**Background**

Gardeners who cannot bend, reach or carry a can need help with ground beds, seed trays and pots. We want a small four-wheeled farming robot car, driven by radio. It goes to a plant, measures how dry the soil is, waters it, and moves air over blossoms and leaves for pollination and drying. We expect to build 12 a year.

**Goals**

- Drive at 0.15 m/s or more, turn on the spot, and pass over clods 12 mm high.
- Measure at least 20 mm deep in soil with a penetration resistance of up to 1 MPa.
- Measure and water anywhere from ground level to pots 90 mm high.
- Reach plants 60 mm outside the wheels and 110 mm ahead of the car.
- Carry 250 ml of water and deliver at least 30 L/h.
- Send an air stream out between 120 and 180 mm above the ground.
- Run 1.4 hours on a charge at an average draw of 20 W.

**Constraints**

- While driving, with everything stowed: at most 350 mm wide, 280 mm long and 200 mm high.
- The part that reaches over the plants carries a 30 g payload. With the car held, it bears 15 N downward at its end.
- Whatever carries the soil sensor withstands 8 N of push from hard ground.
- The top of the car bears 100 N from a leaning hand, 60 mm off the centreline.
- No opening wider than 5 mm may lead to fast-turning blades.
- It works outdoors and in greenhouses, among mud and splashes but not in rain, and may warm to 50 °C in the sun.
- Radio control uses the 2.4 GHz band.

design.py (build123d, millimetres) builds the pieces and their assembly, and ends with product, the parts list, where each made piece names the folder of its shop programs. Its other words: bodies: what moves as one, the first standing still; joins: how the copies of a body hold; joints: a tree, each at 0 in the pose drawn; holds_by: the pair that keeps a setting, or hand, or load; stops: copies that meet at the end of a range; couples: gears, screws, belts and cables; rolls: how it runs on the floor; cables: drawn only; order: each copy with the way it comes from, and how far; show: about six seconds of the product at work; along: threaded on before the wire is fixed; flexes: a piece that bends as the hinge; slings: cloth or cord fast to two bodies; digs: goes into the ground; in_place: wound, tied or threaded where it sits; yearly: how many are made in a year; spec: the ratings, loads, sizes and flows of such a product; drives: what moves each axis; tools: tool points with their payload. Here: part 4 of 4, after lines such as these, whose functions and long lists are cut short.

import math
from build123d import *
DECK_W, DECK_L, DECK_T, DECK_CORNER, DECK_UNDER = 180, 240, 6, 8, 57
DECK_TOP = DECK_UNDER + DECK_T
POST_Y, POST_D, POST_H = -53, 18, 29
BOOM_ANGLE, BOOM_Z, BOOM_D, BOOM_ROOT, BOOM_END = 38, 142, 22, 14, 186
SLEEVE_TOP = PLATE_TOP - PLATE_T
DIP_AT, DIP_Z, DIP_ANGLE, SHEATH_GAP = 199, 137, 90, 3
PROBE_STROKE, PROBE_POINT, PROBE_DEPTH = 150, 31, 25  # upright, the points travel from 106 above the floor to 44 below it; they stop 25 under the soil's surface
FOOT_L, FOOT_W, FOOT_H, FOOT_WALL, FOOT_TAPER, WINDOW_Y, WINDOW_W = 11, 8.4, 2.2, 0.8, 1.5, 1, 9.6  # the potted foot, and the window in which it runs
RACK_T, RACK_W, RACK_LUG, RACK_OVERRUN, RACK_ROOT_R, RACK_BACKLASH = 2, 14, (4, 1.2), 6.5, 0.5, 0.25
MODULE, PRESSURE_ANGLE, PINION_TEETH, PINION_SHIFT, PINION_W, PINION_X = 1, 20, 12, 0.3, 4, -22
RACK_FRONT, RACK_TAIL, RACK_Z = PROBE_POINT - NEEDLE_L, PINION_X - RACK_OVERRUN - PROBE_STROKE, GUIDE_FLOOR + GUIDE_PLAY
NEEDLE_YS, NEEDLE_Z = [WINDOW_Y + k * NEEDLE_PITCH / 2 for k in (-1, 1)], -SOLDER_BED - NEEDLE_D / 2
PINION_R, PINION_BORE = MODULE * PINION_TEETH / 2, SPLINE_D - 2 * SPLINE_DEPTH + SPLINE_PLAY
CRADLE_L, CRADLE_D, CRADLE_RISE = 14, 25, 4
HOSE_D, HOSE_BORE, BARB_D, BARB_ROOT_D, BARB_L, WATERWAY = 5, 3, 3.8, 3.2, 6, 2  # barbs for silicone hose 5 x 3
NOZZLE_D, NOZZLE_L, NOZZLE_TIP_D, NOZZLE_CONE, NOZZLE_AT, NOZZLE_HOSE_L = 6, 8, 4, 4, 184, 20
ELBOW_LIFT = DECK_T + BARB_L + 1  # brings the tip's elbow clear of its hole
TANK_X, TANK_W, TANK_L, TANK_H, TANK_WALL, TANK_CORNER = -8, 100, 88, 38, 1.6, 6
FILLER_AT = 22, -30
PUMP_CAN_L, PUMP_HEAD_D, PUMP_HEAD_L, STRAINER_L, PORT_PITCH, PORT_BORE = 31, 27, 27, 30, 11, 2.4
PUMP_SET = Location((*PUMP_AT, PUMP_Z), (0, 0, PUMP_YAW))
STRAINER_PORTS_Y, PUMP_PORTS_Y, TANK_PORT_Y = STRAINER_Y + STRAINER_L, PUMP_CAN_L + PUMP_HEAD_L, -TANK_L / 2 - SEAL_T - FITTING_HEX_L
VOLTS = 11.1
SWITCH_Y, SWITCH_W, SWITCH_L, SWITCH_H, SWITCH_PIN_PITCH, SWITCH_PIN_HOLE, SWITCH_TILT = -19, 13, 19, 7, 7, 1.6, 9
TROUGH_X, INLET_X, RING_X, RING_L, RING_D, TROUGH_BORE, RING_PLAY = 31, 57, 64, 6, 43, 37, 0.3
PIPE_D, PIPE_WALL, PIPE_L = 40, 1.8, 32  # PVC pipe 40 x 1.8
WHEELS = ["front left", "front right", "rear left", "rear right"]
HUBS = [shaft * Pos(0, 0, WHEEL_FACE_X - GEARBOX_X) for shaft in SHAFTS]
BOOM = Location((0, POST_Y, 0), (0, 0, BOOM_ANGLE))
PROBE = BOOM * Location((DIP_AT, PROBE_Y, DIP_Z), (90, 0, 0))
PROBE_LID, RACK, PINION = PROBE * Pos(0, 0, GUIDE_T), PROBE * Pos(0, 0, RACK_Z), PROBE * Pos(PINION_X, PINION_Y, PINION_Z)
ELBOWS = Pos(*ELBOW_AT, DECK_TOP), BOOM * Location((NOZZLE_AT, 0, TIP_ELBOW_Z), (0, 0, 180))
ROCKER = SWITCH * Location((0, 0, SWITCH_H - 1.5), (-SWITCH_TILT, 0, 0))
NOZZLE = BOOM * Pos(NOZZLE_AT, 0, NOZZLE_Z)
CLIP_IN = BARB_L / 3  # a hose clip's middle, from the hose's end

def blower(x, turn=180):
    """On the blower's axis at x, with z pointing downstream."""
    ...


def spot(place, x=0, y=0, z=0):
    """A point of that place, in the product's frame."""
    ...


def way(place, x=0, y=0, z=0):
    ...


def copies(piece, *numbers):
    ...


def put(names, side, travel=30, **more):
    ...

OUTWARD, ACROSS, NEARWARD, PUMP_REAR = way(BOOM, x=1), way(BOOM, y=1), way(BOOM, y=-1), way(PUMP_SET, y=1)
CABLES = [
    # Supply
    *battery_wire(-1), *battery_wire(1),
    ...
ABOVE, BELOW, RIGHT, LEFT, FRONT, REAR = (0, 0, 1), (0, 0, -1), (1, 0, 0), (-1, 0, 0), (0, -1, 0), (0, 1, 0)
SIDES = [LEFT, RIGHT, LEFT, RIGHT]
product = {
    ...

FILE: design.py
    "bodies": {
        "chassis": ["Deck-1"],
        **{f"{name} wheel": [f"{piece}-{k + 1}" for piece in ("Wheel shaft", "Wheel hub", "Tyre", "Wheel screw")] for k, name in enumerate(WHEELS)},
        "boom": ["Swivel sleeve-1", "Boom plate-1", "Head base-1", "Head cover-1", "Boom-1", "Boom clip-1", "Cable tie-1", "Tip housing-1", "Tip bolt-1", "Lock nut-11",
                 *copies("Sleeve screw", 1, 2), *copies("Cover screw", 1, 2), *copies("Boom screw", 1, 2), *copies("Servo case", 1, 2), *copies("Servo screw", 1, 2, 3, 4),
                 *copies("Lead plug", 1, 2, 3), "Lead tie-2", "Bearing carrier-1", *copies("Carrier screw", 1, 2), "Dip bearing outer ring-1", "Tip elbow-1", "Boom hose-1", "Hose clip-4"],
        "probe": ["Servo output-2", "Dip bearing inner ring-1", "Probe hub-1", "Hub washer-1", "Hub screw-1", "Probe guide-1", "Probe lid-1", "Probe cap-1", "Plunge servo case-1", "Lead tie-1",
                  *copies("Probe screw", 1, 2), *copies("Lid screw", 1, 2, 3), *copies("Cap screw", 1, 2), *copies("Servo screw", 5, 6)],
        "pinion": ["Plunge servo output-1", "Pinion-1", "Pinion screw-1"],
        "rack": ["Probe board-1", "Probe foot-1", *copies("Needle", 1, 2)],
        "nozzle": ["Nozzle-1", "Nozzle hose-1", *copies("Hose clip", 5, 6)],
        "fan": ["Blower motor shaft-1", "Coupling-1", "Set screw-1", "Drive tube-1", "Fan shaft-1", *copies("Bearing inner ring", 1, 2), "Fan-1", "Fan washer-1", "Fan screw-1"],
        "rocker": ["Switch rocker-1"],
    },
    # Wheel, motor, fan, hub, probe and set screws go in with medium thread locker
    "joins": [
        *[[name, "Tank-1", "press"] for name in (*copies("Insert", 1, 2, 3), "Outlet insert-1")],  # knurled and melted in
        ["Spring pin-1", "Spindle-1", "press"], *[[f"Bearing outer ring-{n}", "Blower inlet-1", "press"] for n in (1, 2)],
        ["Dip bearing outer ring-1", "Bearing carrier-1", "press"], ["Probe hub-1", "Dip bearing inner ring-1", "press"],
        ["Drive tube-1", "Coupling-1", "press"], ["Drive tube-1", "Fan shaft-1", "press"],
        *[[f"Needle-{n}", "Probe board-1", "solder"] for n in (1, 2)], ["Probe foot-1", "Probe board-1", "glue"], *[[f"Lead plug-{n}", "Tip housing-1", "glue"] for n in (1, 2, 3)],
        ["Fan guard-1", "Blower pipe-1", "glue"], ["Filler bush-1", "Tank-1", "glue"], ["Aerial-1", "Deck-1", "glue"], ["Dipole-1", "Aerial-1", "glue"],
        ["Battery pad-1", "Battery-1", "glue"], ["Radio pad-1", "Deck-1", "glue"], ["Radio-1", "Radio pad-1", "glue"], ["Lead keeper-1", "Deck-1", "glue"], ["Deck elbow-1", "Deck-1", "glue"],
        ["Main switch-1", "Power board-1", "solder"], ["Boom clip-1", "Boom-1", "clamp"], ["Cable tie-1", "Boom plate-1", "tie"],
        ["Lead tie-1", "Probe guide-1", "tie"], ["Lead tie-2", "Tip housing-1", "tie"], ["Battery tie-1", "Deck-1", "tie"], ["Battery tie-1", "Battery sleeving-1", "tie"],
        ["Pump clamp-1", "Pump motor-1", "clamp"], ["Pump clamp-1", "Strainer-1", "clamp"],
        ["Suction hose-1", "Tank barb-1", "press"], ["Suction hose-1", "Strainer-1", "press"], ["Link hose-1", "Strainer-1", "press"], ["Link hose-1", "Pump head-1", "press"],
        ["Delivery hose-1", "Pump head-1", "press"], ["Delivery hose-1", "Deck elbow-1", "press"], ["Boom hose-1", "Deck elbow-1", "press"], ["Boom hose-1", "Tip elbow-1", "press"],
        ["Nozzle hose-1", "Tip elbow-1", "press"], ["Nozzle hose-1", "Nozzle-1", "press"],  # each hose is stretched over a barb
        *[[f"Hose clip-{n}", f"{name} hose-1", "clamp"] for n, name in enumerate(("Delivery", "Delivery", "Boom", "Boom", "Nozzle", "Nozzle"), 1)],
    ],
    "joints": [
        *[{"name": name, "type": "hinge", "on": "chassis", "moves": f"{name} wheel", "at": spot(place), "axis": [1, 0, 0]} for name, place in zip(WHEELS, HUBS)],
        {"name": "swing", "type": "hinge", "on": "chassis", "moves": "boom", "at": [0, POST_Y, SLEEVE_TOP], "axis": [0, 0, 1], "range": [-180, 0]},
        {"name": "dip", "type": "hinge", "on": "boom", "moves": "probe", "at": spot(PROBE), "axis": ACROSS, "range": [0, DIP_ANGLE]},
        {"name": "plunge", "type": "slide", "on": "probe", "moves": "rack", "at": spot(RACK, PINION_X, 0, RACK_T / 2), "axis": way(RACK, x=1), "range": [0, PROBE_STROKE]},
        {"name": "pinion", "type": "hinge", "on": "probe", "moves": "pinion", "at": spot(PINION), "axis": way(PINION, z=1)},
        {"name": "blower", "type": "hinge", "on": "chassis", "moves": "fan", "at": spot(blower(INLET_X)), "axis": [1, 0, 0]},
        {"name": "nozzle", "type": "hinge", "on": "boom", "moves": "nozzle", "at": spot(ELBOWS[1], z=-DECK_T - CLIP_IN), "axis": OUTWARD, "range": [-8, 8],
         "flexes": "Nozzle hose-1"},  # the hose hangs straight, and gives to what it brushes
        {"name": "switch", "type": "hinge", "on": "chassis", "moves": "rocker", "at": spot(ROCKER), "axis": [1, 0, 0], "range": [0, 2 * SWITCH_TILT],
         "holds_by": ["Switch rocker-1", "Main switch-1"]},
    ],
    "stops": [{"joint": "dip", "at": 0, "between": ["Probe guide-1", "Boom plate-1"]}, *[{"joint": "plunge", "at": at, "between": ["Probe board-1", "Probe guide-1"]} for at in (0, PROBE_STROKE)]],
    "couples": [{"follows": "pinion", "drive": "plunge", "ratio": -math.degrees(1 / PINION_R), "between": ["Pinion-1", "Probe board-1"]}],
    "slings": [["Boom hose-1", "chassis", "boom"]],  # its loop is fast to deck and boom, and folds as the boom swings
    "digs": copies("Needle", 1, 2),
    "drives": [  # at 11.1 V
        *[{"joint": name, "by": [f"Gearbox-{k + 1}", f"Wheel shaft-{k + 1}"], "rated": 0.15, "peak": 0.55, "speed": 330} for k, name in enumerate(WHEELS)],
        {"joint": "swing", "by": ["Servo case-1", "Servo output-1"], "rated": 0.06, "peak": 0.18, "speed": 60},
        {"joint": "dip", "by": ["Servo case-2", "Servo output-2"], "rated": 0.06, "peak": 0.18, "speed": 90},
        {"joint": "plunge", "by": ["Plunge servo case-1", "Plunge servo output-1"], "rated": 16, "peak": 48, "speed": 55},  # 0.12 and 0.36 N m on a radius of 6, less a fifth for teeth and guide
        {"joint": "blower", "by": ["Blower motor-1", "Blower motor shaft-1"], "rated": 0.004, "peak": 0.023, "speed": 52000},
    ],
    "tools": [{"on": "Needle-1", "at": spot(RACK, PROBE_POINT, NEEDLE_YS[0], NEEDLE_Z), "payload_kg": 0.03}],
    "rolls": {"along": [0, -1, 0], "wheels": [[name, f"Tyre-{k + 1}"] for k, name in enumerate(WHEELS)]},
    # Rails: 11.1 V from the battery through a 10 A blade fuse and the 10 A main switch, which cuts every drive (7.8 A with every motor stalled);
    # 5 V 2 A from one converter for the swing and dip servos and the radio; 5 V 1 A from another for the plunge servo; the probe is fed from a pin of the controller.
    # Wheel motors, 1.1 A stall: one DRV8871 each (3.6 A peak, limited to 1.4 A), a red and a black wire to an XH plug; shorted by the driver to brake.
    # Pump, 0.4 A, and blower, 2.2 A stall: a low-side MOSFET and a freewheel diode each, two wires to an XH plug. A resettable fuse, 0.75 A, cuts a jammed blower.
    # Swing and dip servos, 0.7 A stall: 5 V and a pulse from the controller by three cores. Plunge servo, 1 A stall: 5 V and a one-wire bus that reports place and load.
    # Probe: three cores; two pins feed its divider in turn, so that no direct current eats the needles, and an analogue input reads it. Radio: four cores to the serial port.
    # At the control board the three servos have XH plugs with one pin-out; the probe has a PH plug, so that neither kind of lead fits the other's socket.
    # The controller brakes the wheels and holds the swing while the rack is out. It stops the plunge 25 after the needles first conduct,
    # or just short of what the car's weight bears at that swing: 6.2 N beside the car, 3.6 N ahead of it.
    # Each lead is made up and tested on the bench, and passes every hole with its plug on; the plugs on the boards' sockets are not drawn
    "cables": CABLES,
    "order": [
        {"put": ["Deck-1"]}, put(copies("Deck insert", *range(1, 9)), ABOVE),
        put("Riser-1", ABOVE), put(copies("Riser screw", 1, 2), BELOW),
        put("Aerial-1", ABOVE), put("Dipole-1", BELOW, 55),
        {"group": "swivel", "steps": [{"put": ["Spindle-1"]}, put("Swivel sleeve-1", BELOW, 90), put("Thrust washer-1", BELOW, 50), put("Post-1", BELOW, 50), put("Spring pin-1", OUTWARD, 15)]},
        put("@swivel", ABOVE), put("Spindle washer-1", BELOW), put("Spindle nut-1", BELOW),
        put(copies("Motor bracket", 1, 2, 3, 4), BELOW), put(copies("Deck bolt", *range(1, 9)), ABOVE), put(copies("Lock nut", *range(1, 9)), BELOW),
        *[step for n, side in enumerate(SIDES, 1) for step in (
            {"put": [f"Gearbox-{n}", f"Wheel motor-{n}", f"Wheel shaft-{n}"], "path": [[-40 * side[0], 0, 0], [0, 0, -50]]},
            put(f"Neck washer-{n}", side, 40), put(f"Neck nut-{n}", side, 40))],
        {"group": "battery", "steps": [{"put": ["Battery tray-1"]}, put("Battery-1", ABOVE), put("Battery pad-1", ABOVE)]},
        put("@battery", REAR, 80), put(copies("Wave washer", 1, 2), BELOW, 50), put(copies("Tray screw", 1, 2), BELOW, 50),
        {"group": "tank", "steps": [{"put": ["Tank-1"]}, put(copies("Insert", 1, 2, 3), ABOVE), put("Filler bush-1", ABOVE),
                                    put("Outlet insert-1", FRONT), put("Sealing ring-1", FRONT), put("Tank barb-1", FRONT)]},
        put("@tank", BELOW, 50), put(copies("Tank screw", 1, 2, 3), ABOVE), put("Filler cap-1", ABOVE),
        {"group": "delivery", "steps": [{"put": ["Delivery hose-1"]}, put("Hose clip-1", [-v for v in PUMP_REAR], 10), put("Hose clip-2", ABOVE, 10)]},
        {"group": "pump", "steps": [{"put": ["Pump clamp-1"]}, put(["Pump motor-1", "Pump head-1"], PUMP_REAR, 40), put("Strainer-1", [-v for v in PUMP_REAR], 40),
                                    put("Suction hose-1", PUMP_REAR), put("@delivery", PUMP_REAR), put("Link hose-1", PUMP_REAR)]},
        put("@pump", FRONT, 80), put(copies("Clamp bolt", 1, 2), ABOVE, 50), put(copies("Lock nut", 9, 10), BELOW),
        *[step for n, side in enumerate(SIDES, 1) for step in (
            put([f"Wheel hub-{n}", f"Tyre-{n}"], side, 40), put(f"Wheel screw-{n}", way(HUBS[n - 1], x=1), 15))],
        {"group": "power", "steps": [{"put": ["Power board-1"]}, put(["Main switch-1", "Switch rocker-1"], ABOVE)]},
        put(copies("Spacer", *range(1, 7)), ABOVE), put("@power", ABOVE), put("Control board-1", ABOVE), put(copies("Board screw", *range(1, 7)), ABOVE),
        put("Radio pad-1", ABOVE), put("Radio-1", ABOVE), put("Lead keeper-1", ABOVE),
        {"put": ["Battery sleeving-1"], "in_place": "threaded"}, {"put": ["Battery tie-1"], "in_place": "tied"},
        put("Blower frame-1", ABOVE), put(copies("Riser screw", 3, 4), ABOVE, 50),
        put(["Blower motor-1", "Blower motor shaft-1"], LEFT), put(copies("Motor screw", 1, 2), RIGHT, 80),
        {"group": "shaft", "steps": [{"put": ["Fan shaft-1"]}, put("Drive tube-1", LEFT), put("Coupling-1", LEFT)]},
        {"group": "rotor", "steps": [{"put": ["Blower inlet-1"]}, *[put([f"Bearing outer ring-{n}", f"Bearing inner ring-{n}"], LEFT, 70) for n in (2, 1)], put("@shaft", LEFT, 90),
                                     put("Fan-1", RIGHT), put("Fan washer-1", RIGHT), put("Fan screw-1", RIGHT)]},
        {"group": "pipe", "steps": [{"put": ["Blower pipe-1"]}, put("Fan guard-1", RIGHT)]},
        put("@rotor", RIGHT, 75), put("Set screw-1", ABOVE), put("@pipe", RIGHT), put("Guard screw-1", REAR),
        {"group": "rack", "steps": [{"put": ["Probe board-1"]}, put(copies("Needle", 1, 2), ACROSS), put("Probe foot-1", ACROSS)]},
        {"group": "probe", "steps": [{"put": ["Probe guide-1"]}, put(["Plunge servo case-1", "Plunge servo output-1"], ACROSS), put(copies("Servo screw", 5, 6), ACROSS),
                                     put("Pinion-1", NEARWARD), put("Pinion screw-1", NEARWARD), put("@rack", NEARWARD), put("Probe lid-1", NEARWARD), put(copies("Lid screw", 1, 2, 3), NEARWARD),
                                     put("Probe cap-1", OUTWARD), put(copies("Cap screw", 1, 2), OUTWARD), {"put": ["Lead tie-1"], "in_place": "tied"}]},
        {"group": "hub", "steps": [{"put": ["Bearing carrier-1"]}, put(["Dip bearing outer ring-1", "Dip bearing inner ring-1"], NEARWARD), put("Probe hub-1", ACROSS)]},
        # Both of the boom hose's joints are made, clipped and pressure-tested on the bench
        {"group": "hose", "steps": [{"put": ["Boom hose-1"]}, put("Hose clip-3", LEFT, 10), put("Hose clip-4", OUTWARD, 10), put("Deck elbow-1", LEFT, 15), put("Tip elbow-1", OUTWARD, 15)]},
        {"group": "tip", "steps": [{"put": ["Tip housing-1"]}, put(["Servo case-2", "Servo output-2"], ACROSS, 35), put(copies("Servo screw", 3, 4), ACROSS), put("@hub", ACROSS),
                                   put(copies("Carrier screw", 1, 2), ACROSS), put("Hub washer-1", ACROSS), put("Hub screw-1", ACROSS), {"put": ["@hose"], "path": [[0, 0, ELBOW_LIFT], way(BOOM, x=-45)]}]},
        {"group": "boom", "steps": [
            {"put": ["Boom-1"]}, put("Boom plate-1", BELOW), put(copies("Boom screw", 1, 2), BELOW),
            {"put": ["@tip"], "path": [way(BOOM, x=CRADLE_L + 4), [0, 0, -50]]}, put("Tip bolt-1", ACROSS, 35), put("Lock nut-11", NEARWARD), put("Boom clip-1", BELOW),
            put(copies("Lead plug", 1, 2, 3), ABOVE),
            put("@probe", ACROSS, turn={"at": spot(PROBE), "axis": ACROSS, "angle": 10}), put(copies("Probe screw", 1, 2), ACROSS), {"put": ["Lead tie-2"], "in_place": "tied"}]},
        {"group": "head", "steps": [{"put": ["Head base-1"]}, put(["Servo case-1", "Servo output-1", "Servo horn-1"], ABOVE), put(copies("Servo screw", 1, 2), ABOVE)]},
        put("@boom", ABOVE), put("@head", ABOVE), put(copies("Sleeve screw", 1, 2), ABOVE), put("Head cover-1", ABOVE), put(copies("Cover screw", 1, 2), ABOVE),
        {"put": ["Cable tie-1"], "in_place": "tied"},
        {"group": "nozzle", "steps": [{"put": ["Nozzle hose-1"]}, put("Hose clip-5", ABOVE, 10), put("Hose clip-6", BELOW, 10), put("Nozzle-1", BELOW)]},
        put("@nozzle", BELOW),
    ],
    "show": [
        {"move": {"roll": 150, "swing": -BOOM_ANGLE}, "seconds": 0.8},
        {"move": {"dip": DIP_ANGLE, "plunge": 55}, "seconds": 1},
        {"move": {"plunge": DIP_Z - PROBE_POINT + PROBE_DEPTH}, "seconds": 1.4},
        {"move": {"plunge": 0, "blower": 2160}, "seconds": 2.4, "steady": True},
        {"move": {"swing": -90 - BOOM_ANGLE, "dip": 0}, "seconds": 1.5},
    ],
    "spec": {
        "grams": 1400,
        "volts": VOLTS, "watts": 20, "run_hours": 1.4,
        "work": [{"drive": "plunge", "by": "motor", "out": "plunge", "travel": PROBE_STROKE, "newtons": 4.3, "rated": 16}],  # soil of 2 MPa: 2 N on the two points, 1 mm2, and 2.3 N of friction over 25
        "loads": [{"on": "Tip housing-1", "newtons": 15, "way": list(BELOW)},  # what the boom must bear with the car held; free, and with the boom ahead, the car noses over at 5 N
                  {"on": "Probe board-1", "newtons": 8, "way": way(RACK, x=-1), "at": spot(RACK, RACK_FRONT, WINDOW_Y, RACK_T / 2)},  # hard ground: more lifts the car's wheels
                  {"on": "Deck-1", "newtons": 100, "way": list(BELOW), "at": [60, 0, DECK_TOP]}],  # a hand that leans on it
        "flows": [{"of": "water", "bar": 0, "in": [*FILLER_AT, DECK_UNDER - 2 * TANK_WALL], "out": spot(PUMP_SET, 0, PUMP_PORTS_Y, PORT_PITCH / 2), "bore": WATERWAY},  # the vented tank, to the pump's inlet
                  {"of": "water", "bar": 0.5, "in": spot(PUMP_SET, 0, PUMP_PORTS_Y, -PORT_PITCH / 2), "out": spot(NOZZLE, z=1 - NOZZLE_L), "bore": WATERWAY},  # from its outlet: about 45 L/h
                  {"of": "air", "bar": 0, "in": spot(blower(INLET_X + 2), x=12), "out": spot(blower(RING_X + PIPE_L - 2)), "bore": 5}],
    },
}
